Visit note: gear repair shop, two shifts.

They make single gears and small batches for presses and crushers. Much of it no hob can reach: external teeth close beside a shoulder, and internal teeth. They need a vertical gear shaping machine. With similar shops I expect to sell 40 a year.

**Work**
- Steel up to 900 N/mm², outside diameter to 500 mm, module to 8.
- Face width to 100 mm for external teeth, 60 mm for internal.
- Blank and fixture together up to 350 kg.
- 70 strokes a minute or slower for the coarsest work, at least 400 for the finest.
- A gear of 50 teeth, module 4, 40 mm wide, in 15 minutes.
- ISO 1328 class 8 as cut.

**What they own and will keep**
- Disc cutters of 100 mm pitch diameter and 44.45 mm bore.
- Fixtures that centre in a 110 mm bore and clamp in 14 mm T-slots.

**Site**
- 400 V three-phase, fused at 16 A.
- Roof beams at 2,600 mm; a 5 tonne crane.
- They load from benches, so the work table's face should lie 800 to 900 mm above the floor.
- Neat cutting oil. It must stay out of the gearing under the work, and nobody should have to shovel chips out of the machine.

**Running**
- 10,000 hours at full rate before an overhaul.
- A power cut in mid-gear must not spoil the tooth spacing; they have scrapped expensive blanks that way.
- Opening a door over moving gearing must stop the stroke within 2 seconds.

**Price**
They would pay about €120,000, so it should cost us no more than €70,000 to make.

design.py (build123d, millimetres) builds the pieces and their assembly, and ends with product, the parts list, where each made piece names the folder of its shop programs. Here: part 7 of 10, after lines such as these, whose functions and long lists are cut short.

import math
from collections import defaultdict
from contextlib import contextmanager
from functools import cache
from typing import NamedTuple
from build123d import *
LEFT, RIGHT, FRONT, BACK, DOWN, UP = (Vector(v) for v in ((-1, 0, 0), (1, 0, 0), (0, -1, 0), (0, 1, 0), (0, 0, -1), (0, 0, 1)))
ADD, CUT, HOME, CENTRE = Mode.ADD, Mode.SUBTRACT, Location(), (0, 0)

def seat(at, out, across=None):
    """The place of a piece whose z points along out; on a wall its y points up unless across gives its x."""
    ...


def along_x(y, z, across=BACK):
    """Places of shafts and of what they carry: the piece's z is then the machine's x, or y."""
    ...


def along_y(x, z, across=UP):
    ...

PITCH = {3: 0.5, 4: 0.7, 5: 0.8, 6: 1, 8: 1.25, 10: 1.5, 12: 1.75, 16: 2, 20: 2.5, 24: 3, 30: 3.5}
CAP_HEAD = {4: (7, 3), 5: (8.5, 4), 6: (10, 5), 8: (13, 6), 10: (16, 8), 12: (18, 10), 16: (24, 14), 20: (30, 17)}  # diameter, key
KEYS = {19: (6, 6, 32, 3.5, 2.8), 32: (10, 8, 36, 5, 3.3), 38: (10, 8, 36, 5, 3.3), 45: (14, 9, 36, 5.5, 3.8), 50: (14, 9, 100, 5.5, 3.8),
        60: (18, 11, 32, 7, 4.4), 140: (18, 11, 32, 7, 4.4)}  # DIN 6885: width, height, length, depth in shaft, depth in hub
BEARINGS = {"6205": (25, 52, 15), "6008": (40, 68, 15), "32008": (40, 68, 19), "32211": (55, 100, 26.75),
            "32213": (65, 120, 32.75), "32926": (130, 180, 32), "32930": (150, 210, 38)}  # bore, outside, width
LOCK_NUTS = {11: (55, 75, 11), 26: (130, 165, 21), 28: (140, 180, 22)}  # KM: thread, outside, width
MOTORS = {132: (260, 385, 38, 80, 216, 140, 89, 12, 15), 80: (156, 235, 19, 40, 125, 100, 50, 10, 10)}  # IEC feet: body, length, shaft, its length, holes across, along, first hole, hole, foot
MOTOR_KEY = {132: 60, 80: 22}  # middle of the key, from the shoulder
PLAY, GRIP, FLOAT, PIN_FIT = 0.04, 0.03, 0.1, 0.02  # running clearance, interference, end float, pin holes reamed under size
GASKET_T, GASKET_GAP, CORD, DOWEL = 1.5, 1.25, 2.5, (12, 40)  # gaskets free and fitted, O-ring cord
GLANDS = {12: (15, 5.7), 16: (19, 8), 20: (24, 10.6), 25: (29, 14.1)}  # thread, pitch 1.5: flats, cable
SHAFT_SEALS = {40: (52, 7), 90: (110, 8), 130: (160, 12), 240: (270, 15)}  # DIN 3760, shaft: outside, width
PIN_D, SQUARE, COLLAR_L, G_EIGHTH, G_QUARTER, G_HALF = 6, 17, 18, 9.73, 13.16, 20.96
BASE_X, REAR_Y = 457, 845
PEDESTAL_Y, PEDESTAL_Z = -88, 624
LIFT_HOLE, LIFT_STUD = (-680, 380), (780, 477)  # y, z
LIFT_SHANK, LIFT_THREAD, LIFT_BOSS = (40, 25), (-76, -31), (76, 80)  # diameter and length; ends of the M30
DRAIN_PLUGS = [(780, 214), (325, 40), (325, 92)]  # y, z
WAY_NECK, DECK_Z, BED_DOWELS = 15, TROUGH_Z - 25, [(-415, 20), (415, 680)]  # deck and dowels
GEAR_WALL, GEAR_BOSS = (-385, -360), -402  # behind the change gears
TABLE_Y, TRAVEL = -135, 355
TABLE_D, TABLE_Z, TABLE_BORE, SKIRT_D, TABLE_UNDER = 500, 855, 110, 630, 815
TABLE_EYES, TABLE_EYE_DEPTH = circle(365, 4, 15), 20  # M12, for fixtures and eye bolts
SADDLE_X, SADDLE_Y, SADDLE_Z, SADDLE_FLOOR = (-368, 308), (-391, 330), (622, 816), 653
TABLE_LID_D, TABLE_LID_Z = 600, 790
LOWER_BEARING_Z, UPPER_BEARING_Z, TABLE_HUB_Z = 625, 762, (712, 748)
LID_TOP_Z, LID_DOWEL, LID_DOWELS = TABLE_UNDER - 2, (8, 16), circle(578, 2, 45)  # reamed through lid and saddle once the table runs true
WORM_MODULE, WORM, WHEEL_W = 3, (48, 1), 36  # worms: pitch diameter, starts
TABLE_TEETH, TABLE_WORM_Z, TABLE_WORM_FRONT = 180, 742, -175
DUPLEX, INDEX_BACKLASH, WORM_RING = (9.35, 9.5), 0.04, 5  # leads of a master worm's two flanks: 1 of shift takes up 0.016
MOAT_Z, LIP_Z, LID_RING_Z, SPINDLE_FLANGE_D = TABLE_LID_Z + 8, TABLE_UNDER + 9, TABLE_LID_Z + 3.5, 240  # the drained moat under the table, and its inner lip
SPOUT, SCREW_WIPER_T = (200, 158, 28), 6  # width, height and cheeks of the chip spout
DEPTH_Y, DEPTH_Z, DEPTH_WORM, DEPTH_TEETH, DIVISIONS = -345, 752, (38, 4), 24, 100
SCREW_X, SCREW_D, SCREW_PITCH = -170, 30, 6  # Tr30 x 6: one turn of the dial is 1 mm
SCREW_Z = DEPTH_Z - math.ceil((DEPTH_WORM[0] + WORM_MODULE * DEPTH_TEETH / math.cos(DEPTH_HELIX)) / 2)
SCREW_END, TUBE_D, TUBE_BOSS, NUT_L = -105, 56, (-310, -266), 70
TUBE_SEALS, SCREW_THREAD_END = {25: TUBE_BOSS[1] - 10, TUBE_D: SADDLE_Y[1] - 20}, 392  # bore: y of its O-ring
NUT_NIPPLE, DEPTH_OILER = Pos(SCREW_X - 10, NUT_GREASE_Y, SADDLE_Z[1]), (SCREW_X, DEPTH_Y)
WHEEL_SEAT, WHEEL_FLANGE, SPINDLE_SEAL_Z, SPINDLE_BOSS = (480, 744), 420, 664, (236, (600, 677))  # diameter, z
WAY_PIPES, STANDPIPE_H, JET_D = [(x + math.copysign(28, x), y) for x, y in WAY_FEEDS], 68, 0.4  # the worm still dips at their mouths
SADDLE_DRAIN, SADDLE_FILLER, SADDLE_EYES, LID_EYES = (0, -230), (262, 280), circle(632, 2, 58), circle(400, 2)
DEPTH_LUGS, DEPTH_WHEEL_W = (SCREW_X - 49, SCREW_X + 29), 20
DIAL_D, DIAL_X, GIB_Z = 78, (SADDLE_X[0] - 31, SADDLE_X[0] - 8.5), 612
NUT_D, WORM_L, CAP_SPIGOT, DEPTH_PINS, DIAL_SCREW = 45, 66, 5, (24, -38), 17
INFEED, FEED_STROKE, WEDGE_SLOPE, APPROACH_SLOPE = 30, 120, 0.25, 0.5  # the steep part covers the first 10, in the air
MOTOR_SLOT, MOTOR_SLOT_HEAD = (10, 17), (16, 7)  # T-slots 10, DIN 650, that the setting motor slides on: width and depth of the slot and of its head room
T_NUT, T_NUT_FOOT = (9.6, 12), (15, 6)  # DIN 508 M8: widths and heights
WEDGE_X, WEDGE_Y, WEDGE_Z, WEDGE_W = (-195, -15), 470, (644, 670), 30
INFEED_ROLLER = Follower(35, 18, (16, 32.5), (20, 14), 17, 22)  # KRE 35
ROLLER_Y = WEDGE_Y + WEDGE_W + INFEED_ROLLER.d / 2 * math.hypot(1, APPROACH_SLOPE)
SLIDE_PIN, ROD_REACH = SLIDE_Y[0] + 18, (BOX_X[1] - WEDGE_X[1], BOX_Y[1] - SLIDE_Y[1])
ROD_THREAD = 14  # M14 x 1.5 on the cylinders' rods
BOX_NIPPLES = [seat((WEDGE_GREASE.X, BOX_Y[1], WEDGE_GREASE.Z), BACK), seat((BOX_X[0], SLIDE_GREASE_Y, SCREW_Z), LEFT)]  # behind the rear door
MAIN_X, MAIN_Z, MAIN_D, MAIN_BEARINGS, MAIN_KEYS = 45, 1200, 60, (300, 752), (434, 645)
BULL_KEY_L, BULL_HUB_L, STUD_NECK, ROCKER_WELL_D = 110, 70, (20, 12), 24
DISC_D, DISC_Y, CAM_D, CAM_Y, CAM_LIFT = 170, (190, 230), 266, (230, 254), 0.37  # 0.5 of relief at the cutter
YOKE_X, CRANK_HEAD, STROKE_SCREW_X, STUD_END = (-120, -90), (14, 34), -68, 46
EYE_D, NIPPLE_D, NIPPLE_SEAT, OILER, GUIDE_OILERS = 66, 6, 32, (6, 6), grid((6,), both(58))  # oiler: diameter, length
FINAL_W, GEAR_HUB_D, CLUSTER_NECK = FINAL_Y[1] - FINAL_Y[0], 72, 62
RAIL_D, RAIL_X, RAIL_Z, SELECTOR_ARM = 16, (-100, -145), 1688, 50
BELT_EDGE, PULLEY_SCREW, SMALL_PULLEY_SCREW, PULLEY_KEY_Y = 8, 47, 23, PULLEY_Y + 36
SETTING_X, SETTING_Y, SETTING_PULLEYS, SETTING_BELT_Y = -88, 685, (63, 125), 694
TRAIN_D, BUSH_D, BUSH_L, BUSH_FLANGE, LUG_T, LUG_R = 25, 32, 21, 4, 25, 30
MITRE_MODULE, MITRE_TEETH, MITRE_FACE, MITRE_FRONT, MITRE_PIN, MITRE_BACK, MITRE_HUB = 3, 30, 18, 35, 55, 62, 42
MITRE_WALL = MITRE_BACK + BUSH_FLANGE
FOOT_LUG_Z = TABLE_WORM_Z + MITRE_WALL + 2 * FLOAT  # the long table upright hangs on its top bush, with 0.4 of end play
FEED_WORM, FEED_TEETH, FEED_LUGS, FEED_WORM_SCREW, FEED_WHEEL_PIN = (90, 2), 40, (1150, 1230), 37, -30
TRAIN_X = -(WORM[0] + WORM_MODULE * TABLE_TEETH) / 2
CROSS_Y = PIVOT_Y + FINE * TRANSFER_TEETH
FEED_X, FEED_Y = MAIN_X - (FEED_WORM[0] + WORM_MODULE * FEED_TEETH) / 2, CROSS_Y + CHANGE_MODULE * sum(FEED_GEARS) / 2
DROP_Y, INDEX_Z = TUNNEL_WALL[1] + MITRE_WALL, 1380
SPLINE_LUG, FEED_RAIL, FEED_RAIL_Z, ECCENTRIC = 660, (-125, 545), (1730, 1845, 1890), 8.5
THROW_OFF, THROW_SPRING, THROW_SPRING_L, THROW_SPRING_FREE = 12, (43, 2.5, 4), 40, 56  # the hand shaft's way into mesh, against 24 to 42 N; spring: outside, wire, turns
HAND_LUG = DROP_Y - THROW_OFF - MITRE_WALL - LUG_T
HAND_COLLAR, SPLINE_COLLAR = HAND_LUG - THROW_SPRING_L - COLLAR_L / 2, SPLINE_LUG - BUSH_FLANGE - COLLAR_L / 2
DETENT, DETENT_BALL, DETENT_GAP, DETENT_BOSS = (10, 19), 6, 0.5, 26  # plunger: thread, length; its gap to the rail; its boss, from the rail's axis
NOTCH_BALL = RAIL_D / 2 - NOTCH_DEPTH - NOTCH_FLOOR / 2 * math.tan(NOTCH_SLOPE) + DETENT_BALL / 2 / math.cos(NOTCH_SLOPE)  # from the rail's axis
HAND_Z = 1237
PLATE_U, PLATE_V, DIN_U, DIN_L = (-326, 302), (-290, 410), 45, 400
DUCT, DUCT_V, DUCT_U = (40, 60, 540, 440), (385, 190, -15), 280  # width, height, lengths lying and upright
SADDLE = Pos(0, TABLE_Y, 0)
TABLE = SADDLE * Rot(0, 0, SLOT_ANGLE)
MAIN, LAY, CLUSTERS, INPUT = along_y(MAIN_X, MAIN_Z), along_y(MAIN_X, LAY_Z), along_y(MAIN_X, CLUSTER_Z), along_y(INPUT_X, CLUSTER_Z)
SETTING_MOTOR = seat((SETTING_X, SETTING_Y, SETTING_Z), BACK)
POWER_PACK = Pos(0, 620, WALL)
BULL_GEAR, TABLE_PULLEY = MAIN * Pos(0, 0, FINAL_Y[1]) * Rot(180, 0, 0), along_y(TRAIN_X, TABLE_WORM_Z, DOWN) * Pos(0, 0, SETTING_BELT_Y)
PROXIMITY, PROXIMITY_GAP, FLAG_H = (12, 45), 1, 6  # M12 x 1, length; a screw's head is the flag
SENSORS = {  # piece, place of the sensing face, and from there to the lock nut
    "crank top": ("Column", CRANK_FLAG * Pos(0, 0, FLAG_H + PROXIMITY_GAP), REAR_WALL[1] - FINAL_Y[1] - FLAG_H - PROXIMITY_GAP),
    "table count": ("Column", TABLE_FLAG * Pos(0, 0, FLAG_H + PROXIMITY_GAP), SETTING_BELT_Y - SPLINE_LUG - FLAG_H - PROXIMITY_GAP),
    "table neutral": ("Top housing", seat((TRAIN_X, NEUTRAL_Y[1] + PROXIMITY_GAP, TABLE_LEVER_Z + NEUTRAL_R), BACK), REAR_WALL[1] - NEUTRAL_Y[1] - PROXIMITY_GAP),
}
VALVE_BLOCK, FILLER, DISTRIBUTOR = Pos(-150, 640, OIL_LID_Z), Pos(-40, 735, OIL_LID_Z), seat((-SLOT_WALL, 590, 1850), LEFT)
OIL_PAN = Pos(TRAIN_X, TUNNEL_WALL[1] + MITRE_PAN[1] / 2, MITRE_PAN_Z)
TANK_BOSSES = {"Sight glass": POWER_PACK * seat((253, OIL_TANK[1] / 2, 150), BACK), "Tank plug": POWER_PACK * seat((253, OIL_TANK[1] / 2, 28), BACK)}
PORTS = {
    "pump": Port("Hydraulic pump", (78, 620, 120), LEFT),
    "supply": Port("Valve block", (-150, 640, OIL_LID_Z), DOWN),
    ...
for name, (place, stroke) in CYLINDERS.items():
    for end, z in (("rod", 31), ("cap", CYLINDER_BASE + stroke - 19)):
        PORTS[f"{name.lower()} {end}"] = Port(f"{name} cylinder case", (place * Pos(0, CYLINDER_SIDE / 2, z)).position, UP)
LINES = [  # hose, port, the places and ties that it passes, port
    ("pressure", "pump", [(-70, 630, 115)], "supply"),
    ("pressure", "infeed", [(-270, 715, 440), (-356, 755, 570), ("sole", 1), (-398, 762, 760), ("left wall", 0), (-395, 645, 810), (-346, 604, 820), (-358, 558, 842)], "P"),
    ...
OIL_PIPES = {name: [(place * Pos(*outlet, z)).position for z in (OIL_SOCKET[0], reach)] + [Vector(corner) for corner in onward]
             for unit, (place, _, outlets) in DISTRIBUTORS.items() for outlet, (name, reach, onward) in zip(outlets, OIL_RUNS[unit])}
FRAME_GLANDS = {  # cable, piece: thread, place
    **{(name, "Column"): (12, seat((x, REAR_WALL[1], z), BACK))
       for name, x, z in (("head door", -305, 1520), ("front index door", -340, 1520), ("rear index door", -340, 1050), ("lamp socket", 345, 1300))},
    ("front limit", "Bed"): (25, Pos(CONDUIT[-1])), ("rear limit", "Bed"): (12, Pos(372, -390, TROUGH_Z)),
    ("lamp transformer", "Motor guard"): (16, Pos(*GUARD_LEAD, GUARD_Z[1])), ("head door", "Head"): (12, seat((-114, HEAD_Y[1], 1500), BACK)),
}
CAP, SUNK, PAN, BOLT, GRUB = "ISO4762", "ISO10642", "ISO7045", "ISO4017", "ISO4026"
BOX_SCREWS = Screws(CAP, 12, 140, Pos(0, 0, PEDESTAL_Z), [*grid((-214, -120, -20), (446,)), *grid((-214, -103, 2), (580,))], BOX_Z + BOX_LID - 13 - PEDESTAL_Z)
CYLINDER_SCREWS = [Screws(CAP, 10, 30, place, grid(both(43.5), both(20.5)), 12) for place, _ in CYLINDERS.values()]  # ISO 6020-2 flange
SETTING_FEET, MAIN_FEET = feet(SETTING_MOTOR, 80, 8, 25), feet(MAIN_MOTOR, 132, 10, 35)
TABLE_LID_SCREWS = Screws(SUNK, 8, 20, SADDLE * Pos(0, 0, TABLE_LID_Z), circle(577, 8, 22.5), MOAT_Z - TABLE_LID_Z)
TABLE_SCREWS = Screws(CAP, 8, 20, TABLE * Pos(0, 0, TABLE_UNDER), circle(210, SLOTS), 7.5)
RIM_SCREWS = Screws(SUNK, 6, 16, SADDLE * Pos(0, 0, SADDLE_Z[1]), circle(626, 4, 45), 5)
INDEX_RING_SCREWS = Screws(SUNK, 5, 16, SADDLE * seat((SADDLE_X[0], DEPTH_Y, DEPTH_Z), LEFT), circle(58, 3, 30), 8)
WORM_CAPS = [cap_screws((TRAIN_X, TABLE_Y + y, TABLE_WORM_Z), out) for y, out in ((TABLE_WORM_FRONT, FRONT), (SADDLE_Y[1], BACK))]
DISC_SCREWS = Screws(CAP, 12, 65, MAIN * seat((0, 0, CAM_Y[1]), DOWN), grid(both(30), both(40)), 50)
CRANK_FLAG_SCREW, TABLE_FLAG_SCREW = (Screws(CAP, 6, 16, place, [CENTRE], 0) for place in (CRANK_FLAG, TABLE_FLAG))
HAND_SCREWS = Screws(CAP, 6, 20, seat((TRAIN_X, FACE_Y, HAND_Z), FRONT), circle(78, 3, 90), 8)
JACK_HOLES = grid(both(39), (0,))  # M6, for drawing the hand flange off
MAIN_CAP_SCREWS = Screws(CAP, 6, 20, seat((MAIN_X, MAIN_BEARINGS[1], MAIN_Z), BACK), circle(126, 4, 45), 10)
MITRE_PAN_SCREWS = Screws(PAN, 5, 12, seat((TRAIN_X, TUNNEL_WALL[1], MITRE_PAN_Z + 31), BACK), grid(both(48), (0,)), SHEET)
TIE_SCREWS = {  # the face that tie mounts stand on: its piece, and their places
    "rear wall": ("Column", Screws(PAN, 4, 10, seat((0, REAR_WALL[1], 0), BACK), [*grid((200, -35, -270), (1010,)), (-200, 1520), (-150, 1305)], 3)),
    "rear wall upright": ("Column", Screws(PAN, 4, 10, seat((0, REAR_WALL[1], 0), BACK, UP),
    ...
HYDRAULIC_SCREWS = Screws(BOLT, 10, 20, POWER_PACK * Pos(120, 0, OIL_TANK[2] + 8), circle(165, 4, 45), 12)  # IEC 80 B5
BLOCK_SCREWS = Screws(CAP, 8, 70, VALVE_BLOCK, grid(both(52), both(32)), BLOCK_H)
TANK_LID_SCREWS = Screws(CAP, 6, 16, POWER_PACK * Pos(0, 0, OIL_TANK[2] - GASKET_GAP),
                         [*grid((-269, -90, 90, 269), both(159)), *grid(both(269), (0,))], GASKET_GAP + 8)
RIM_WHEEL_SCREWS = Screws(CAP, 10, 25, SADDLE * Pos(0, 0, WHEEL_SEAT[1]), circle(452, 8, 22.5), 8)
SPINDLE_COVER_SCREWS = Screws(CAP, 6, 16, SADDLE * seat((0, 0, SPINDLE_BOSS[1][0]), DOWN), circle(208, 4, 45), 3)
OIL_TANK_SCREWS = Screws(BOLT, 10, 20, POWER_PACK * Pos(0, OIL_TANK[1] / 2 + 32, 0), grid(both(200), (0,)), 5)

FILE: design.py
# ---------------------------------------------------------------- parts list

GREEN, IRON, STEEL, DARK, BRONZE, BLACK, GREY = "#2e9e45 paint", "cast iron", "steel", "blackened steel", "bronze", "black plastic", "grey paint"
MADE = {
    ("cast iron", GREEN): ["Bed", "Column", "Top housing", "Saddle", "Oil rim", "Head", "Guide housing", "Rear door", "Belt cover", "Hand flange", "Scale foot"],
    ("cast iron", IRON): ["Table", "Feed box", "Main pulley", "Setting pulley", "Table pulley", "Guide sleeve", "Blind cap", "Open cap",
                          "Wheel hub", "Main bearing cap"],
    ("ductile iron", IRON): ["First fork", "Second fork", "Feed fork", "Work spindle", "Bull gear", "Table lid"],
    ("aluminium A356", GREEN): ["Side louvres", "Rear louvres", "Motor guard", "Console", "Head door", "Feed door", "Index door", "Rear index door", "Side cover"],
    ("aluminium 6061-T6", GREEN): ["Head window", "Saddle window"],
    ("aluminium 5052-H32", "aluminium"): ["Name plate", "Type plate", "Label", "Button panel"],
    ("stainless steel 304", "stainless steel"): ["Saddle scale", "Pointer"],
    ("steel DC01", GREEN): ["Hood", "Cabinet", "Cabinet door", "Coolant tank", "Tank weir", "Right cover", "Gap strip", "Chip tray",
                            "Chip spout", "Mitre pan"],
    ("galvanised steel DX51D", "zinc steel"): ["Mounting plate"],
    ("mild steel S235", GREEN): [
        "Top lid", "Hatch", "Saddle plate", "Apron strip", "Worm plug", "Motor plate", "Cabinet channel", "Latch keeper", "Pump plate", "Auger trough",
        "Auger flange", "Auger cradle", "Oil tank", "Oil tank lid", "Oil tank foot", "Oil tank rim", "Tank side", "Tank boss", "Hinge leaf", "Spindle cover",
        "Drip plate", "Crank hatch", "Auger foot"],
    ("mild steel S235", DARK): ["Feed box lid", "Latch tongue", "Pipe flange", "Coolant pipe", "Nozzle pipe", "Oil cap", "Banjo", "Neutral flag",
                                "Oil gutter"],
    ("ductile iron", DARK): ["Chip auger"],
    ("spring steel", DARK): ["Balance spring", "Hand shaft spring"],
    ("structural steel S355", STEEL): ["Crank socket"],
    ("steel C45", GREEN): ["Lifting stud"],
    ("steel C45", DARK): ["Spring nut", "Lever hub", "Selector tube", "Short lever", "Long lever", "Trip dog", "Stop pin"],
    ("steel C45", STEEL): [
        "Infeed slide", "Saddle screw", "Gib", "Keeper", "Nut tube", "Depth shaft", "Index ring", "Depth dial", "Trunnion", "Cutter nut", "Guide washer",
        "Spring seat", "Spring plate", "Spring bar", "Spring screw", "Spring knob", "Knob handle", "Crank disc", "Rod eye", "Shift rail", "First arm",
        "Second arm", "Selector shaft", "Collar", "Feed upright", "Feed shaft", "Cross shaft", "Index shaft", "Index upright", "Table upright",
        "Hand shaft", "Gib screw", "Change gear 30", "Change gear 60", "Change gear 80", "Change gear 90", "Gear spacer", "End washer", "Banjo stud",
        "Feed rail", "Eccentric shaft", "Reverser shaft", "Reverser arm", "Plate spacer", "Latch spacer", "Work arbor", "Hand shaft collar", "Clamp strap",
        "Roller yoke", "Upper rod eye", "Table worm ring", "Cutter worm ring"],
    ("alloy steel 42CrMo4", STEEL): [
        "Cutter spindle", "Drawbar", "Main shaft", "Crank bolt", "Rod stud", "Input shaft", "Cluster shaft", "Lay shaft", "Spline shaft", "Rocker axle",
        "Rocker"],
    ("case-hardening steel 16MnCr5", STEEL): [
        "Wedge cam", "Table worm", "Depth worm", "Cutter adapter", "Fixed guide", "Guide gib", "Relief cam", "Crank sleeve", "Wrist pin", "Fast input gear",
        "Slow input gear", "Slow lay gear", "Fast lay gear", "Lay pinion", "First cluster", "Second cluster", "Feed worm", "Mitre gear", "Clutch gear",
        "Dog sleeve", "Cutter worm", "Transfer gear"],
    ("phosphor bronze", BRONZE): [
        "Table wheel", "Saddle nut", "Depth wheel", "Lower spindle bush", "Upper spindle bush", "Sleeve bush", "Trunnion bush", "Cutter wheel",
        "Sliding guide", "Feed wheel", "Stud sleeve", "Guide pad"],
    ("copper", "copper"): [*OIL_PIPES, "Guide oil spout"],
    ("brass C260", "brass"): ["Wiper plate", "Gear shim", "Pad shim"],
    ("acrylic", "clear"): ["Saddle pane", "Head pane"],
    ("felt", "felt"): ["Wiper felt", "Sill felt"],
    ("rubber NBR", "black rubber"): ["Apron", "Top gasket", "Hatch gasket", "Tank gasket", "Saddle gasket", "Head gasket", "Crank hatch gasket"],
    ("foam", "black rubber"): ["Head door seal"],
}
BOUGHT = {  # what is ordered: finish, and the grams of each of its parts
    "three-phase brake motor IEC 132S B3, 400 V 4.7 kW 1440 rpm, with spring-set brake 60 N m and its rectifier": (
        GREY, {"Main motor case": 56700, "Main motor shaft": 1300}),
    "three-phase motor IEC 80 B3, 400 V 0.75 kW 1400 rpm": (GREY, {"Setting motor case": 10250, "Setting motor shaft": 250}),
    "gear motor 400 V 120 W 20 rpm, flange 150": (GREY, {"Auger motor case": 6000, "Auger motor shaft": 250}),
    "pressure-compensated hydraulic vane pump 8 l/min 40 bar with motor IEC 80 B5, 400 V 0.75 kW": (GREY, {"Hydraulic pump": 16000}),
    "immersion coolant pump 22 l/min, 400 V 120 W": (GREY, {"Coolant pump": 6000}),
    "hydraulic cylinder ISO 6020-2 40/18 x 120 with position transducer 24 V": (DARK, {"Feed cylinder case": 5100, "Feed cylinder rod": 540}),
    "hydraulic cylinder ISO 6020-2 40/18 x 32": (DARK, {"Holding cylinder case": 3900, "Holding cylinder rod": 340}),
    "hydraulic flow control valve with rapid-traverse bypass, 24 V 30 W, plate-mounted, 8 l/min": (GREEN, {"Throttle valve": 4000}),
    "hydraulic direction valve 4/3, closed centre, 24 V 30 W, plate-mounted": (GREEN, {"Direction valve": 1900}),
    "hydraulic block with filter, gauge, relief valve 50 bar with tank pipe, and lubrication port 2 bar": (STEEL, {"Valve block": 5500}),
    "metering oil distributor, nine outlets of 0.06 l/min with cutting rings for 6 mm pipe, and two G1/4": ("aluminium", {"Oil distributor": 580}),
    "metering oil distributor, three outlets with cutting rings for 6 mm pipe": ("aluminium", {"Crank oil distributor": 350}),
    "terminal block, six double terminals 2.5 mm2": ("grey plastic", {"Terminal block": 45}),
    "straight pipe fitting G1/4": ("zinc steel", {"Pipe fitting": 45}),
    "filler and breather cap G1/2": (BLACK, {"Filler cap": 25}),
    "breather G1/4": (BRONZE, {"Cylinder vent": 30}),
    "swivel elbow G1/2 with union": (DARK, {"Swivel elbow": 600}),
    "drain plug DIN 910 M20x1.5": (DARK, {"Drain plug": 70}),
    "drain plug DIN 910 G1/2": (DARK, {"Tank plug": 65}),
    "oil sight glass G1/2": ("aluminium", {"Sight glass": 15}),
    "grease nipple DIN 71412 A M6": ("zinc steel", {"Grease nipple": 3}),
    "drive-in ball oiler DIN 3410 F 6": ("brass", {"Ball oiler": 1}),
    "spring plunger M10 with ball 6, 66 to 110 N": (DARK, {"Detent body": 7, "Detent ball": 1}),
    "inductive proximity switch M12x1, 24 V PNP": ("brass", {"Proximity switch": 28}),
    "lock nut M12x1": ("brass", {"Sensor nut": 4}),
    "oil metering plug M6, jet 0.4, with standpipe": ("brass", {"Metering plug": 24}),
    "cam follower KRE 35 with eccentric collar, stud M16x1.5": (STEEL, {"Follower stud": 110, "Follower ring": 80}),
    "thin nut DIN 439 M16x1.5": (STEEL, {"Follower nut": 18}),
    "cam follower NUKRE 62 with eccentric collar, stud M24x1.5": (STEEL, {"Relief follower stud": 400, "Relief follower ring": 420}),
    "thin nut DIN 439 M24x1.5": (STEEL, {"Relief follower nut": 60}),
    "thin nut DIN 439 M24, left-hand thread": (STEEL, {"Left-hand nut": 62}),
    "flanged bush ISO 2795 25 x 32 x 25, sintered bronze, oil-filled": (BRONZE, {"Flanged bush": 65}),
    "bronze bush 36 x 44 x 36 with oil hole": (BRONZE, {"Eye bush": 155}),
    "bronze bush 50 x 60 x 50": (BRONZE, {"Rocker bush": 370}),
    "square nut DIN 557 M12": (STEEL, {"Square nut": 17}),
    "socket cap screw DIN 912 M12 x 150, 12.9, threaded to the head": (DARK, {"Stroke screw": 130}),
    "T-slot nut DIN 508 M8 x 10": (DARK, {"T-nut": 13}),
    "lock nut KM11 M55x2 with locking screw": (STEEL, {"Lock nut KM11": 160}),
    "lock nut KM26 M130x2 with locking screw": (STEEL, {"Lock nut KM26": 1250}),
    "lock nut KM28 M140x2 with locking screw": (STEEL, {"Lock nut KM28": 1560}),
    "taper roller bearing 32008": (STEEL, {"Outer ring 32008": 110, "Inner ring 32008": 170}),
    "taper roller bearing 32211": (STEEL, {"Outer ring 32211": 300, "Inner ring 32211": 550}),
    "taper roller bearing 32213": (STEEL, {"Outer ring 32213": 550, "Inner ring 32213": 1000}),
    "taper roller bearing 32926": (STEEL, {"Outer ring 32926": 850, "Inner ring 32926": 1500}),
    "taper roller bearing 32930": (STEEL, {"Outer ring 32930": 1400, "Inner ring 32930": 2500}),
    "six disc springs DIN 2093 50 x 25.4 x 2.5, free length 23.4, fitted 21": (DARK, {"Disc springs": 170}),
    "six disc springs DIN 2093 50 x 25.4 x 2.5, free length 23.4, fitted 22.8": (DARK, {"Rear disc springs": 170}),
    "shaper cutter, disc type, module 4, 25 teeth, bore 44.45": (STEEL, {"Cutter": 1050}),
    "ball knob DIN 319 M10": (BLACK, {"Ball knob": 22}),
    "mushroom knob M8": (DARK, {"Pull knob": 85}),
    "small mushroom knob M8": (STEEL, {"Thumb knob": 45}),
    "star knob with latch spindle": (STEEL, {"Latch knob": 190}),
    "quarter-turn cabinet lock for an 8 mm square key": ("zinc steel", {"Cabinet lock": 70}),
    "weld-on hinge 12 x 80": (GREEN, {"Hinge pin half": 50, "Hinge socket half": 40}),
    "crank handle DIN 469, square 17": (STEEL, {"Crank handle": 400}),

    "push button 22 mm, black": (BLACK, {"Black button": 25}),
    "push button 22 mm, red": ("red plastic", {"Red button": 25}),
    "emergency stop button 22 mm": ("red plastic", {"Stop button": 40}),
    "selector switch 22 mm": (BLACK, {"Selector switch": 30}),
    "pilot lamp 22 mm, 24 V 1 W": ("white plastic", {"Pilot lamp": 20}),
    "contact block 24 V 6 A with ring nut": (BLACK, {"Contact block": 35}),
    "isolator handle 22 mm, lockable": ("red plastic", {"Isolator handle": 60}),
    "isolator 3-pole 400 V 25 A": (BLACK, {"Isolator": 200}),
    "toggle switch 24 V 6 A": (STEEL, {"Toggle switch": 25}),
    "panel nut M12x0.75": (STEEL, {"Toggle nut": 3}),
    "lamp socket 24 V 6 A with lid": ("#e8e0c0 plastic", {"Lamp socket": 140}),
    "mains inlet box 400 V 16 A, five poles": ("grey plastic", {"Mains inlet": 350}),
    "transformer 400 V / 24 V 160 VA": (DARK, {"Transformer": 3000}),
    "power supply 400 V AC / 24 V DC 5 A, short-circuit proof": ("aluminium", {"Power supply": 750}),
    "mains terminal block 400 V, five poles 4 mm2, with screwed cover": ("yellow plastic", {"Mains terminals": 110}),
    "plunger limit switch 24 V 6 A, IP65": (DARK, {"Limit switch": 650, "Switch plunger": 22}),
    "magnetic safety switch M12x1, 24 V": (STEEL, {"Door switch": 18}),
    f"DIN rail TS 35 x {DIN_L}": ("zinc steel", {"DIN rail": 135}),
    f"slotted wiring duct 40 x 60 x {DUCT[2]}": ("grey plastic", {"Duct": 190}),
    f"slotted wiring duct 40 x 60 x {DUCT[3]}": ("grey plastic", {"Upright duct": 155}),
    "earth bar, twelve terminals 10 mm2": ("brass", {"Earth bar": 180}),
    "earth stud M6 for stud welding": ("copper", {"Earth stud": 7}),
    "cable tie mount for an M4 screw": (BLACK, {"Tie mount": 2}),
    **{f"cable gland M{d}x1.5": ("grey plastic", {f"Gland M{d}": d // 2}) for d in GLANDS},
    **{f"gland lock nut M{d}x1.5": ("grey plastic", {f"Gland nut M{d}": d // 8}) for d in GLANDS},
    "motor protection breaker 3-pole 400 V": ("grey plastic", {"Motor breaker": 300}),
    "miniature circuit breaker 6 A": ("white plastic", {"Circuit breaker": 110}),
    "contactor 3-pole 400 V 12 A, coil 24 V DC": ("grey plastic", {"Contactor": 350}),
    "changeover contactor 2 NO + 2 NC, 400 V 9 A, coil 24 V DC": ("grey plastic", {"Brake contactor": 350}),
    "safety relay 24 V": ("yellow plastic", {"Safety relay": 200}),
    "logic controller 24 V, 28 inputs, one of them analogue, 12 relay outputs": ("grey plastic", {"Controller": 380}),
    "terminal strip 77 x 2.5 mm2": ("grey plastic", {"Terminal strip": 600}),
}
SWITCHGEAR = {"Motor breaker": (45, 90, 80), "Circuit breaker": (18, 82, 74), "Contactor": (45, 78, 90), "Safety relay": (22.5, 99, 118),
              "Brake contactor": (45, 78, 90), "Terminal strip": (387, 48, 48)}  # width, height, depth
SCREW_NAMES = {CAP: "Cap screw", SUNK: "Sunk screw", PAN: "Pan screw", BOLT: "Bolt", GRUB: "Set screw", "ROD": "Stud"}

pieces = {name: {"folder": name.lower().replace(" ", "_"), "material": material, "finish": finish} for (material, finish), names in MADE.items() for name in names}
pieces |= {name: {"bought": order, "finish": finish, "grams": grams} for order, (finish, parts) in BOUGHT.items() for name, grams in parts.items()}
pieces |= {name: {"bought": f"V-belt SPZ {length}", "material": "rubber", "finish": "black rubber"} for name, length in (("Main belt", 1262), ("Setting belt", 750))}
pieces |= {f"Shaft seal {d}": {"bought": f"shaft seal DIN 3760 {d} x {outside} x {width} NBR", "material": "rubber NBR", "finish": "black rubber"}
           for d, (outside, width) in SHAFT_SEALS.items()}
pieces["Screw wiper"] = {"bought": "wiper ring for a Tr30x6 screw, 45 x 6", "material": "rubber NBR", "finish": "black rubber"}
pieces["Door seal"] = {"bought": "door seal profile EPDM, 3.2 m", "material": "rubber EPDM", "finish": "black rubber"}
for name in ("Hinge pin half", "Hinge socket half", "Earth stud", "Crank handle"):
    pieces[name]["material"] = "mild steel S235"


# ---------------------------------------------------------------- the fitter's steps
# A path is the straight moves that lead a piece from its place to the outside.

places, place_of, body_of, holders = defaultdict(list), {}, {}, {}
joins, joints, stops, couples, loops, followers, springs, drives, benches = [], [], [], [], [], [], [], [], [[]]
LIFT, TURNED_OVER, ON_X, ON_Y = UP * 1000, Rot(180, 0, 0), Rot(0, 90, 0), Rot(-90, 0, 0)


def up(z):
    return Pos(0, 0, z)


def out_of(place):
    return Plane(place).z_dir


def lay(name, place, body):
    places[name].append(place)
    copy = f"{name}-{len(places[name])}"
    place_of[copy], body_of[copy] = place, body_of.get(body, body)
    return copy


def put(copies, *path):
    step = {"put": copies}
    if len(path) == 1:
        step |= {"from": path[0].normalized(), "travel": path[0].length}
    elif path:
        step["path"] = list(path)
    benches[-1].append(step)


def fit(name, at, on, *path, by=None):
    """Puts a piece at one place or several; on is the copy that carries it, or the name of a new body."""
    copies = [lay(name, place, on) for place in (at if isinstance(at, list) else [at])]
    joins.extend([copy, on, by] for copy in copies if by)
    put(copies, *path)
    return copies if isinstance(at, list) else copies[0]


def fit_unit(names, at, carriers, *path):
    """The fixed and the moving part of a bought unit."""
    copies = [lay(name, at, on) for name, on in zip(names, carriers)]
    put(copies, *path)
    return copies


@contextmanager
def built_aside(name, *path):
    benches.append([])
    yield
    steps = benches.pop()
    benches[-1].append({"group": name, "steps": steps})
    put([f"@{name}"], *path)


def standard(name, order):
    pieces[name] = {"bought": order}
    return name


def thread(male, female, d, span, pitch=None, frame=None, run=None, **hand):
    """Plans a thread between two copies; span is along the z of the male one, or of frame; run is a longer male thread."""
    frame = place_of[male] if frame is None else frame
    for copy in (male, female):
        piece = pieces[copy.rpartition("-")[0]]
        start, end = ([round(v, 3) + 0 for v in (place_of[copy].inverse() * frame * up(z)).position] for z in span)
        if run and copy == male:
            start, end = ([0, 0, z] for z in run)
        entry = {"male": copy == male, "d": d, "pitch": pitch or PITCH[d], "from": start, "to": end, **hand}
        if "finish" in piece and entry not in piece.setdefault("threads", []):
            piece["threads"].append(entry)


def screw(kind, d, length, at, on, *path):
    return fit(standard(f"{SCREW_NAMES[kind]} M{d}x{length}", f"{kind} M{d}x{length}"), at, on, *path)


def fasten(screws, on, *onward):
    heads = [place * up(screws.grip) for place in screws.on(HOME)]
    return screw(*screws[:3], heads, on, out_of(screws.seat) * (screws.length + 1), *onward)


def nut(d, at, on, *path, thin=False):
    return fit(standard(f"Thin nut M{d}", f"ISO4035 M{d}") if thin else standard(f"Nut M{d}", f"ISO4032 M{d}"), at, on, *path)


def pin(at, way, on, *onward, length=40):
    """A cross pin, centred on the origin of at and driven in from way."""
    name = standard(f"Pin {PIN_D}x{length}", f"ISO2338 {PIN_D}x{length}")
    return fit(name, seat(at.position - way * length / 2, way), on, way * (length + 5), *onward, by="press")


def key(d, shaft, z, *onward, length=None):
    width, height, usual, depth, _ = KEYS[d]
    length = length or usual
    name, place = f"Key {width}x{height}x{length}", place_of[shaft] * Pos(d / 2 - depth, 0, z)
    pieces[name] = {"bought": f"parallel key DIN 6885 A {width}x{height}x{length}", "material": "steel C45", "finish": STEEL}
    fit(name, place, shaft, Plane(place).x_dir * 15, *onward)


def set_screw(d, hub, z, shaft_d, *onward):
    """A set screw through the +x side of a hub, down on its key."""
    (_, height, _, depth, _), length = KEYS[shaft_d], {6: 10, 8: 8}[d]
    place = place_of[hub] * Pos(shaft_d / 2 - depth + height + length, 0, z) * ON_X
    screw(GRUB, d, length, place, hub, out_of(place) * 20, *onward)


def bush(at, out, on, *onward):
    fit("Flanged bush", seat(at, out), on, out * (BUSH_L + 2), *onward, by="press")


def bearing(name, at, housing, shaft, *path):
    names = [f"{ring} ring {name}" for ring in ("Outer", "Inner")]
    if name.startswith("6"):
        names = [standard(ring, f"BEARING {name}") for ring in names]
    rings = fit_unit(names, at, (housing, shaft), *path)
    joins.extend([ring, on, "press"] for ring, on in zip(rings, (housing, shaft)) if on in place_of and (on == shaft or name.startswith("3")))
    return rings


def collar(at, body, *path):
    return fit("Collar", at, body, *path)


def o_ring(hole, at, on, *path):
    name = f"O-ring {hole}"
    pieces[name] = {"bought": f"ORING {hole}x{CORD}", "material": "rubber NBR"}
    copies = [lay(name, place, on) for place in (at if isinstance(at, list) else [at])]
    put(copies, *path) if path else benches[-1].append({"put": copies, "in_place": "opened"})


def dowels(spots, z, on):
    fit(standard("Dowel", "ISO2338 {}x{}".format(*DOWEL)), [Pos(*spot, z - DOWEL[1] / 2) for spot in spots], on, UP * 25, by="press")


def female_threads(name, d, mouths, into):
    """Threads for standard screws, or for the eye bolts that a piece is lifted by."""
    pieces[name].setdefault("threads", []).extend({"male": False, "d": d, "pitch": PITCH[d], "from": at, "to": Vector(at) + into} for at in mouths)


def screw_in(name, at, on, d, length, pitch, *onward):
    """A plug, cap or gland, screwed into its port."""
    copy = fit(name, at, on, out_of(at) * (length + 6), *onward)
    thread(copy, on, d, (-length, 0), pitch)
    return copy


def cable_holders(on):
    """The glands and tie mounts of a casting."""
    onward = {"sole": (RIGHT * 150, DOWN * 250), "left wall": (RIGHT * 200, DOWN * 250), "belt bay": (RIGHT * 350, BACK * 150), "gearbox": (FRONT * 30, LIFT),
              "slot wall": (LEFT * 8, BACK * 100, LIFT), "slot wall upright": (LEFT * 8, LIFT)}
    for (cable, piece), (d, place) in FRAME_GLANDS.items():
        if on == f"{piece}-1":
            holders[cable, piece] = screw_in(f"Gland M{d}", place, on, d, 6, 1.5)
    for face, (piece, screws) in TIE_SCREWS.items():
        if on == f"{piece}-1":
            holders[face] = fit("Tie mount", screws.on(HOME), on, out_of(screws.seat) * 15, *onward.get(face, ()))
            fasten(screws, on, *onward.get(face, ()))


def bearing_cover(name, screws, on, *path):
    """A bearing cap; an open one has its seal pressed in first."""
    if name == "Blind cap":
        return fit(name, screws.seat, on, *path)
    with built_aside(f"open cap {len(places[name]) + 1}", *path):
        cap = fit(name, screws.seat, on)
        fit("Shaft seal 40", screws.seat * up(screws.grip) * TURNED_OVER, cap, out_of(screws.seat) * 10, by="press")


def follower(name, kind, roller, at, on):
    """A cam follower, set on its eccentric collar and locked by its nut; gives its ring."""
    d, length = roller.stud
    stud, ring = fit_unit((f"{kind} stud", f"{kind} ring"), at, (on, name), out_of(at) * (length + 3))
    lock = fit(f"{kind} nut", at * up(-roller.grip) * TURNED_OVER, on, out_of(at) * -45)
    thread(stud, lock, d, (-roller.grip - d / 2, -roller.grip), 1.5, run=(-length, roller.thread - length))
    hinge(ring, on, out_of(at))
    return ring


def detent(name, at, ball_z, on, track, *onward):
    """A spring plunger that is screwed in as far as at; its ball, ball_z from there, presses on a track. Gives the pair that holds."""
    body, ball = lay("Detent body", at, on), lay("Detent ball", at * up(ball_z), name)
    put([body, ball], out_of(at) * 30, *onward)
    thread(body, on, DETENT[0], (0, DETENT[1]))
    slide(ball, on, out_of(at), (0, DETENT_BALL / 2 - DETENT_GAP + 0.3 - ball_z))
    followers.append({"joint": name, "between": [ball, track], "toward": -1})
    return [ball, track]


def rail_detent(fork, at, out, rail, *onward):
    face = RAIL_D / 2 + DETENT_GAP
    return detent(f"{body_of[fork]} detent", seat(Vector(at) + out * face, out), NOTCH_BALL - face, fork, rail, *onward)


def sensor(name, *onward):
    piece, face, wall = SENSORS[name]
    switch = holders[name, "sensor"] = fit("Proximity switch", face, f"{piece}-1", out_of(face) * 35, *onward)
    for female, span in ((f"{piece}-1", (wall - LUG_T, wall)), (fit("Sensor nut", face * up(wall), switch, out_of(face) * 25, *onward), (wall, wall + 4))):
        thread(switch, female, PROXIMITY[0], span, 1, run=(0, PROXIMITY[1]))


def joint(kind, copy, on, axis, at=None, **more):
    """A joint, named after the body that it moves."""
    name = body_of[copy]
    joints.append({"name": name, "type": kind, "on": body_of.get(on, on), "moves": name, "at": at or place_of[copy].position, "axis": axis, **more})


def hinge(copy, on, axis, **more):
    joint("hinge", copy, on, axis, **more)


def slide(copy, on, axis, travel, **more):
    joint("slide", copy, on, axis, range=list(travel), **more)


def couple(driven, driver, ratio, follows=None, drive=None):
    couples.append({"follows": follows or body_of[driven], "drive": drive or body_of[driver], "ratio": ratio, "between": [driven, driver]})


def belt_drive(driven, driver, belt):
    couples.append({"follows": body_of[driven], "drive": body_of[driver], "between": [driven, driver], "belt": belt})


def stop(name, at, *between):
    stops.append({"joint": name, "at": at, "between": list(between)})


def drive(name, by, rated, peak, speed, **more):
    drives.append({"joint": name, "by": by, "rated": rated, "peak": peak, "speed": speed, "brake": False, **more})


def fittings(on, **onward):
    """A fitting in each port of a copy that a line ends at, and a breather in the others; onward gives paths by port."""
    for name, port in PORTS.items():
        if on == f"{port.piece}-1":
            piped = any(name in line[1:] for line in LINES)
            copy = fit("Pipe fitting" if piped else "Cylinder vent", seat(port.at, port.out), on, port.out * 14, *onward.get(name, ()))
            thread(copy, on, G_QUARTER, (-10, 0), 1.337)
            holders["port", name] = copy


BED, COLUMN, TOP, HEAD = "Bed-1", "Column-1", "Top housing-1", "Head-1"


def fit_bed():
    fit("Bed", HOME, "frame")
    for out in (LEFT, RIGHT):
        thread(fit("Lifting stud", seat((out.X * BASE_X, *LIFT_STUD), out), BED, out * 80), BED, 30, LIFT_THREAD)
    for plug in fit("Drain plug", [seat((-BASE_X, *at), LEFT) for at in DRAIN_PLUGS], BED, LEFT * 20):
        thread(plug, BED, 20, (-14, 0), 1.5)
    dowels(BED_DOWELS, PEDESTAL_Z, BED)
    cable_holders(BED)
    with built_aside("power pack", BACK * 450):
        tank = fit("Oil tank", POWER_PACK, BED)
        fit("Oil tank foot", OIL_TANK_SCREWS.seat, tank, BACK * 20, by="weld")
        fit("Oil tank rim", TANK_LID_SCREWS.seat, tank, UP * 20, by="weld")
        for name, port in zip(TANK_BOSSES, fit("Tank boss", list(TANK_BOSSES.values()), tank, BACK * 20, by="weld")):
            screw_in(name, place_of[port] * up(16), port, G_HALF, 12, 1.814)
        fit("Tank gasket", TANK_LID_SCREWS.seat, tank, UP * 20)
        with built_aside("tank lid", UP * 210):
            lid = fit("Oil tank lid", POWER_PACK, tank)
            for name, screws, path in (("Hydraulic pump", HYDRAULIC_SCREWS, (UP * 70, RIGHT * 15, UP * 130)), ("Valve block", BLOCK_SCREWS, (UP * 120,))):
                with built_aside(name.lower(), *path):
                    fittings(fit(name, screws.seat, lid))
                fasten(screws, lid)
            thread(fit("Filler cap", FILLER, lid, UP * 15), lid, G_HALF, (-8, 0), 1.814)
            fittings(lid)
            lay_hoses(LINES[:1])
        fasten(TANK_LID_SCREWS, tank)
    fasten(OIL_TANK_SCREWS, BED, BACK * 100)


def fit_infeed():
    box = fit("Feed box", HOME, BED, UP * 50)
    wedge = fit("Wedge cam", Pos(SCREW_X, WEDGE_Y, sum(WEDGE_Z) / 2), "wedge", UP * 100)
    with built_aside("infeed slide", UP * 100):
        carriage = fit("Infeed slide", Pos(SCREW_X, 0, SCREW_Z), "infeed")
        roller = follower("infeed roller", "Follower", INFEED_ROLLER, seat((SCREW_X, ROLLER_Y, WEDGE_Z[1]), DOWN), carriage)
        lead_screw = fit("Saddle screw", along_y(SCREW_X, SCREW_Z), carriage, FRONT * 40)
        pin(place_of[lead_screw] * up(SLIDE_PIN), UP, lead_screw)
    lid, nut_z = fit("Feed box lid", HOME, box, UP * 20), MOTOR_SLOT_HEAD[1] - MOTOR_SLOT[1] - T_NUT_FOOT[1]
    fasten(BOX_SCREWS, box)
    fit("T-nut", [place * up(nut_z) for place in SETTING_FEET.on(HOME)], lid, RIGHT * 200)
    female_threads("T-nut", SETTING_FEET.d, [(0, 0, T_NUT[1])], DOWN * T_NUT[1])
    for place in BOX_NIPPLES:
        screw_in("Grease nipple", place, box, NIPPLE_D, 5, 1)
    for name, screws, moved, reach in zip(("Feed", "Holding"), CYLINDER_SCREWS, (wedge, carriage), ROD_REACH):
        parts = fit_unit((f"{name} cylinder case", f"{name} cylinder rod"), screws.seat, (box, moved), out_of(screws.seat) * 80)
        thread(parts[1], moved, ROD_THREAD, (-reach - 18, -reach), 1.5)
        fasten(screws, box)
        fittings(parts[0])
        drive(body_of[moved], parts, 3100, 5000, 100)  # at 25 and 40 bar, 8 l/min
    slide(wedge, box, LEFT, (0, FEED_STROKE))
    slide(carriage, box, BACK, (0, INFEED), at=(SCREW_X, ROLLER_Y, SCREW_Z))
    followers.append({"joint": "infeed", "between": [roller, wedge], "toward": -1})
    with built_aside("setting motor", UP * 50):
        parts = fit_unit(("Setting motor case", "Setting motor shaft"), SETTING_MOTOR, (box, "setting motor"))
        key(MOTORS[80][2], parts[1], MOTOR_KEY[80])
        sheave = fit("Setting pulley", SETTING_MOTOR * up(SETTING_BELT_Y - SETTING_Y), parts[1], BACK * 40)
        set_screw(6, sheave, SMALL_PULLEY_SCREW, MOTORS[80][2])
    heads = [place * up(SETTING_FEET.grip) * Rot(0, 0, 30) for place in SETTING_FEET.on(HOME)]
    screw(*SETTING_FEET[:3], heads, box, UP * (SETTING_FEET.length + FLOAT), BACK * 250)
    hinge(parts[1], box, BACK)
    drive("setting motor", parts, 5, 11, 8400)


def mitre(apex, hub, across, body, *path):
    return fit("Mitre gear", seat(apex, hub, across), body, *path)


def pin_mitre(gear, shaft, *onward):
    pin(place_of[gear] * up(MITRE_PIN), Plane(place_of[gear]).x_dir, shaft, *onward)


def fit_table_train():
    """From the index shafts down to the table's spline shaft and forward to the hand square."""
    first, second, hand, low = (Vector(TRAIN_X, y, z) for y, z in ((CROSS_Y, INDEX_Z), (DROP_Y, INDEX_Z), (DROP_Y, HAND_Z), (DROP_Y, TABLE_WORM_Z)))
    above, below = (RIGHT * 100, LIFT), DOWN * 250
    for apex in (first, second):
        bush(apex + LEFT * MITRE_WALL, RIGHT, COLUMN, *above)
        bush((GEAR_BOSS, apex.Y, apex.Z), LEFT, COLUMN)
    for apex, out in ((first, DOWN), (second, UP), (hand, UP), (hand + FRONT * THROW_OFF, BACK)):
        bush(apex - out * MITRE_WALL, out, COLUMN, *above)
    bush((TRAIN_X, DROP_Y, FOOT_LUG_Z), DOWN, COLUMN, below)
    bush(low + FRONT * MITRE_WALL, BACK, COLUMN, below)
    bush((TRAIN_X, SPLINE_LUG, TABLE_WORM_Z), FRONT, COLUMN, below)

    foot = mitre(low, UP, RIGHT, "table upright", below)
    middle, crown = (mitre(apex, DOWN, RIGHT, foot, *above) for apex in (hand, second))
    upright = fit("Table upright", Pos(TRAIN_X, DROP_Y), foot, LIFT)
    pin_mitre(foot, upright, RIGHT * 40, below)
    for gear in (middle, crown):
        pin_mitre(gear, upright, *above)
    hinge(crown, COLUMN, UP)

    spline_gear, axis = mitre(low, FRONT, DOWN, "spline shaft", below), along_y(TRAIN_X, TABLE_WORM_Z, DOWN)
    collar(axis * up(SPLINE_COLLAR), spline_gear, below)
    spline = fit("Spline shaft", axis, spline_gear, BACK * 1000)
    with built_aside("table pulley", BACK * 40, below):
        fasten(TABLE_FLAG_SCREW, fit("Table pulley", TABLE_PULLEY, spline))
    sensor("table count", below)
    for y in (DROP_Y - MITRE_PIN, SPLINE_COLLAR, SETTING_BELT_Y + SMALL_PULLEY_SCREW):
        pin(axis * up(y), DOWN, spline)
    hinge(spline_gear, COLUMN, BACK)
    fit("Mitre pan", OIL_PAN, COLUMN, below)
    fasten(MITRE_PAN_SCREWS, COLUMN, BACK * 50, UP * 25, BACK * 100, below)

    hand_gear, axis = mitre(hand + FRONT * THROW_OFF, FRONT, UP, "hand shaft", UP * 20, *above), along_y(TRAIN_X, HAND_Z)
    with built_aside("throw-off", UP * 60, BACK * 30, LIFT):
        nose = fit("Hand shaft collar", axis * up(HAND_COLLAR), hand_gear)
        spring = fit("Hand shaft spring", axis * up(HAND_LUG - THROW_SPRING_L), hand_gear, BACK * 40)
    fit("Hand flange", HAND_SCREWS.seat, COLUMN, FRONT * 30)
    fasten(HAND_SCREWS, COLUMN)
    female_threads("Hand flange", 6, [(*spot, 14) for spot in JACK_HOLES], DOWN * 14)
    square = fit("Hand shaft", axis, hand_gear, FRONT * 600)
    for y in (DROP_Y - THROW_OFF - MITRE_PIN, HAND_COLLAR):
        pin(axis * up(y), UP, square)
    joint("turn-slide", hand_gear, COLUMN, BACK, range={"slide": [0, THROW_OFF]})
    stop("hand shaft.slide", THROW_OFF, nose, COLUMN)
    springs.append({"copy": spring, "from": ["hand shaft", place_of[spring].position], "to": ["frame", (TRAIN_X, HAND_LUG, HAND_Z)]})

    index_gears = []
    for apex, name, path in ((first, "index input", (RIGHT * 10, BACK * 85, LIFT)), (second, "index output", (LIFT,))):
        index_gears.append(mitre(apex, LEFT, BACK, name, *path))
        pin_mitre(index_gears[-1], fit("Index shaft", along_x(apex.Y, apex.Z), name, LEFT * 150), BACK * 15, LIFT)
        hinge(index_gears[-1], COLUMN, RIGHT)
    drop = mitre(first, UP, RIGHT, "index upright", RIGHT * 30, BACK * 85, LIFT)
    pin_mitre(drop, fit("Index upright", Pos(TRAIN_X, CROSS_Y), drop, LIFT), *above)
    hinge(drop, COLUMN, UP)
    for driven, driver, ratio in ((index_gears[0], drop, 1), (crown, index_gears[1], -1), (spline_gear, foot, 1)):
        couple(driven, driver, ratio)


def fit_main_shaft():
    for z, out in zip(FEED_LUGS, (UP, DOWN)):
        bush((FEED_X, FEED_Y, z), out, COLUMN, BACK * 60, LIFT)
    worm = fit("Feed worm", MAIN * up(FEED_Y - math.pi * WORM_MODULE / 2), "crank", LIFT)
    with built_aside("bull gear", LIFT):
        bull = fit("Bull gear", BULL_GEAR, worm)
        fasten(CRANK_FLAG_SCREW, bull)
    with built_aside("main shaft", FRONT * 900):
        shaft = fit("Main shaft", MAIN, worm)
        bearing("32213", MAIN * up(MAIN_BEARINGS[0]), COLUMN, shaft, BACK * 480)
        key(MAIN_D, shaft, MAIN_KEYS[0])
        key(MAIN_D, shaft, MAIN_KEYS[1], length=BULL_KEY_L)
    fit("Relief cam", MAIN * up(CAM_Y[0]), shaft, FRONT * 40, LEFT * MAIN_X + UP * 60, FRONT * 900)
    with built_aside("crank disc", FRONT * 900):
        fit("Crank disc", MAIN * up(DISC_Y[0]), shaft)
        fit("Stroke screw", seat((MAIN_X, DISC_Y[0] + sum(CRANK_HEAD) / 2, MAIN_Z + STROKE_SCREW_X), DOWN), shaft, DOWN * 180)
        screw(GRUB, 6, 10, seat((MAIN_X, DISC_Y[0] + (sum(CRANK_HEAD) - CAP_HEAD[12][0]) / 2 - 10, MAIN_Z + STROKE_SCREW_X - 6), FRONT), shaft, FRONT * 20)
    fasten(DISC_SCREWS, shaft)
    bearing("32211", MAIN * up(MAIN_BEARINGS[1]) * TURNED_OVER, COLUMN, shaft, BACK * 150)
    lock_nut(11, MAIN * up(MAIN_BEARINGS[1]), shaft)
    o_ring(BEARINGS["32211"][1], MAIN_CAP_SCREWS.seat * up(1), COLUMN, BACK * 30)
    cover("Main bearing cap", MAIN_CAP_SCREWS, COLUMN)
    set_screw(8, worm, FEED_WORM_SCREW, MAIN_D)
    set_screw(8, bull, FINAL_W + BULL_HUB_L / 2, MAIN_D)
    sensor("crank top")
    hinge(worm, COLUMN, BACK)


def lock_nut(size, at, shaft):
    d, _, width = LOCK_NUTS[size]
    thread(shaft, fit(f"Lock nut KM{size}", at, shaft, out_of(at) * 120), d, (0, width), 2, at)

def fit_table(saddle):
    fit("Shaft seal 130", SADDLE * up(SPINDLE_SEAL_Z), saddle, UP * 200, by="press")
    for spot in WAY_PIPES:
        screw_in("Metering plug", SADDLE * Pos(*spot, SADDLE_FLOOR), saddle, 6, 8, 1, UP * 200)
    screw_in("Drain plug", SADDLE * seat((*SADDLE_DRAIN, SADDLE_Z[0]), DOWN), saddle, 20, 14, 1.5)
    screw_in("Filler cap", SADDLE * Pos(*SADDLE_FILLER, SADDLE_Z[1]), saddle, G_HALF, 8, 1.814)
    female_threads("Saddle", 12, [(*spot, SADDLE_Z[1]) for spot in SADDLE_EYES], DOWN * 22)
    female_threads("Table lid", 12, [(*spot, LID_TOP_Z) for spot in LID_EYES], DOWN * 22)
    female_threads("Table", 12, [(*spot, TABLE_Z) for spot in TABLE_EYES], DOWN * TABLE_EYE_DEPTH)
    with built_aside("work spindle", UP * 250):
        spindle = fit("Work spindle", SADDLE, "table")
        cup, _ = bearing("32930", SADDLE * up(UPPER_BEARING_Z + BEARINGS["32930"][2]) * TURNED_OVER, "saddle", spindle, DOWN * 210)
        with built_aside("table lid", DOWN * 230):
            lid = fit("Table lid", SADDLE, saddle)
            fit(f"Shaft seal {SPINDLE_FLANGE_D}", SADDLE * up(MOAT_Z), lid, UP * 40, by="press")
            o_ring(TABLE_LID_D - 4, SADDLE * up(LID_RING_Z), lid)
        joins.append([cup, lid, "press"])
        key(140, spindle, sum(TABLE_HUB_Z) / 2)
        with built_aside("table wheel", DOWN * 170):
            wheel = fit("Table wheel", SADDLE * up(TABLE_WORM_Z), fit("Wheel hub", SADDLE, spindle, by="press"), UP * 40, by="press")
            fasten(RIM_WHEEL_SCREWS, spindle)
        lock_nut(28, SADDLE * up(TABLE_HUB_Z[0]) * TURNED_OVER, spindle)
    fasten(TABLE_LID_SCREWS, saddle)
    fit(standard("Lid dowel", "ISO2338 {}x{}".format(*LID_DOWEL)), [SADDLE * Pos(*spot, MOAT_Z - LID_DOWEL[1]) for spot in LID_DOWELS], saddle, UP * 40, by="press")
    bearing("32926", SADDLE * up(LOWER_BEARING_Z), saddle, spindle, DOWN * 70)
    lock_nut(26, SADDLE * up(LOWER_BEARING_Z) * TURNED_OVER, spindle)
    cover("Spindle cover", SPINDLE_COVER_SCREWS, saddle)
    worm = fit("Table worm", SADDLE * along_y(TRAIN_X, TABLE_WORM_Z, RIGHT), "table worm", LEFT * 6.8, BACK * 520)
    for screws, cap in zip(WORM_CAPS, ("Blind cap", "Open cap")):
        bearing("32008", screws.seat * up(-CAP_SPIGOT - WORM_RING - BEARINGS["32008"][2]), saddle, worm, out_of(screws.seat) * 250)
        fit("Table worm ring", screws.seat * up(-CAP_SPIGOT - WORM_RING), saddle, out_of(screws.seat) * 250)
        bearing_cover(cap, screws, saddle, out_of(screws.seat) * 250)
        fasten(screws, saddle)
    fit("Oil rim", SADDLE, saddle, UP * 30)
    fasten(RIM_SCREWS, saddle)
    fit("Table", TABLE, spindle, UP * 80)
    fasten(TABLE_SCREWS, spindle)
    hinge(worm, saddle, BACK)
    hinge(wheel, saddle, UP)
    couple(worm, "Spline shaft-1", 1)
    couple(wheel, worm, WORM[1] / TABLE_TEETH)


def fit_depth_setting(saddle):
    axis, cross, front = SADDLE * along_y(SCREW_X, SCREW_Z), SADDLE * along_x(DEPTH_Y, DEPTH_Z, DOWN), FRONT * 100
    for y, out in zip(TUBE_BOSS, (FRONT, BACK)):
        bush((axis * up(y)).position, out, saddle)
    for x, out in zip(DEPTH_LUGS, (RIGHT, LEFT)):
        bush((cross * up(x)).position, out, saddle, front)
    with built_aside("nut tube", BACK * 700):
        tube = fit("Nut tube", axis, "saddle nut")
        mouth = axis * up(SADDLE_Y[1] - SCREW_WIPER_T)
        bronze = fit("Saddle nut", mouth, tube, BACK * 90, by="press")
        fit("Screw wiper", mouth, tube, BACK * 20, by="press")
        for d, y in TUBE_SEALS.items():
            o_ring(d - 4, axis * up(y), tube)
    wheel = fit("Depth wheel", axis * up(DEPTH_Y), tube, front)
    pin(axis * up(DEPTH_Y + DEPTH_PINS[0]), UP, tube, UP * 20, front)
    worm = fit("Depth worm", cross * up(SCREW_X), "depth dial", UP * 8, front)
    fit("Index ring", INDEX_RING_SCREWS.seat, saddle, LEFT * 30)
    fasten(INDEX_RING_SCREWS, saddle)
    shaft = fit("Depth shaft", cross, worm, LEFT * 280)
    pin(cross * up(SCREW_X + DEPTH_PINS[1]), FRONT, shaft)
    dial = fit("Depth dial", cross * up(DIAL_X[1]) * TURNED_OVER, shaft, LEFT * 60)
    screw(GRUB, 6, 10, place_of[dial] * Pos((TRAIN_D - PLAY) / 2 + 10, 0, DIAL_SCREW) * ON_X, dial, DOWN * 15)
    screw_in("Grease nipple", SADDLE * NUT_NIPPLE, saddle, NIPPLE_D, 5, 1)
    fit("Ball oiler", SADDLE * Pos(*DEPTH_OILER, SADDLE_Z[1]), saddle, UP * 15, by="press")
    thread("Saddle screw-1", bronze, SCREW_D, (-NUT_L, 0), SCREW_PITCH, place_of[bronze], run=(SCREW_END, SCREW_THREAD_END))
    hinge(worm, saddle, RIGHT, range=[360 * TABLE_Y, 360 * (TRAVEL + TABLE_Y)])
    hinge(wheel, saddle, BACK)
    couple(wheel, worm, -DEPTH_WORM[1] / DEPTH_TEETH)
    couple("Saddle screw-1", bronze, SCREW_PITCH / 360, follows="saddle")


def window(name, screws, on):
    for layer in ("gasket", "pane"):
        fit(f"{name} {layer}", screws.seat, on, out_of(screws.seat) * 10)
    cover(f"{name} window", screws, on)


def cover(name, screws, on):
    """A piece that is laid on its seat and screwed down."""
    copy = fit(name, screws.seat, on, out_of(screws.seat) * 30)
    fasten(screws, on)
    return copy
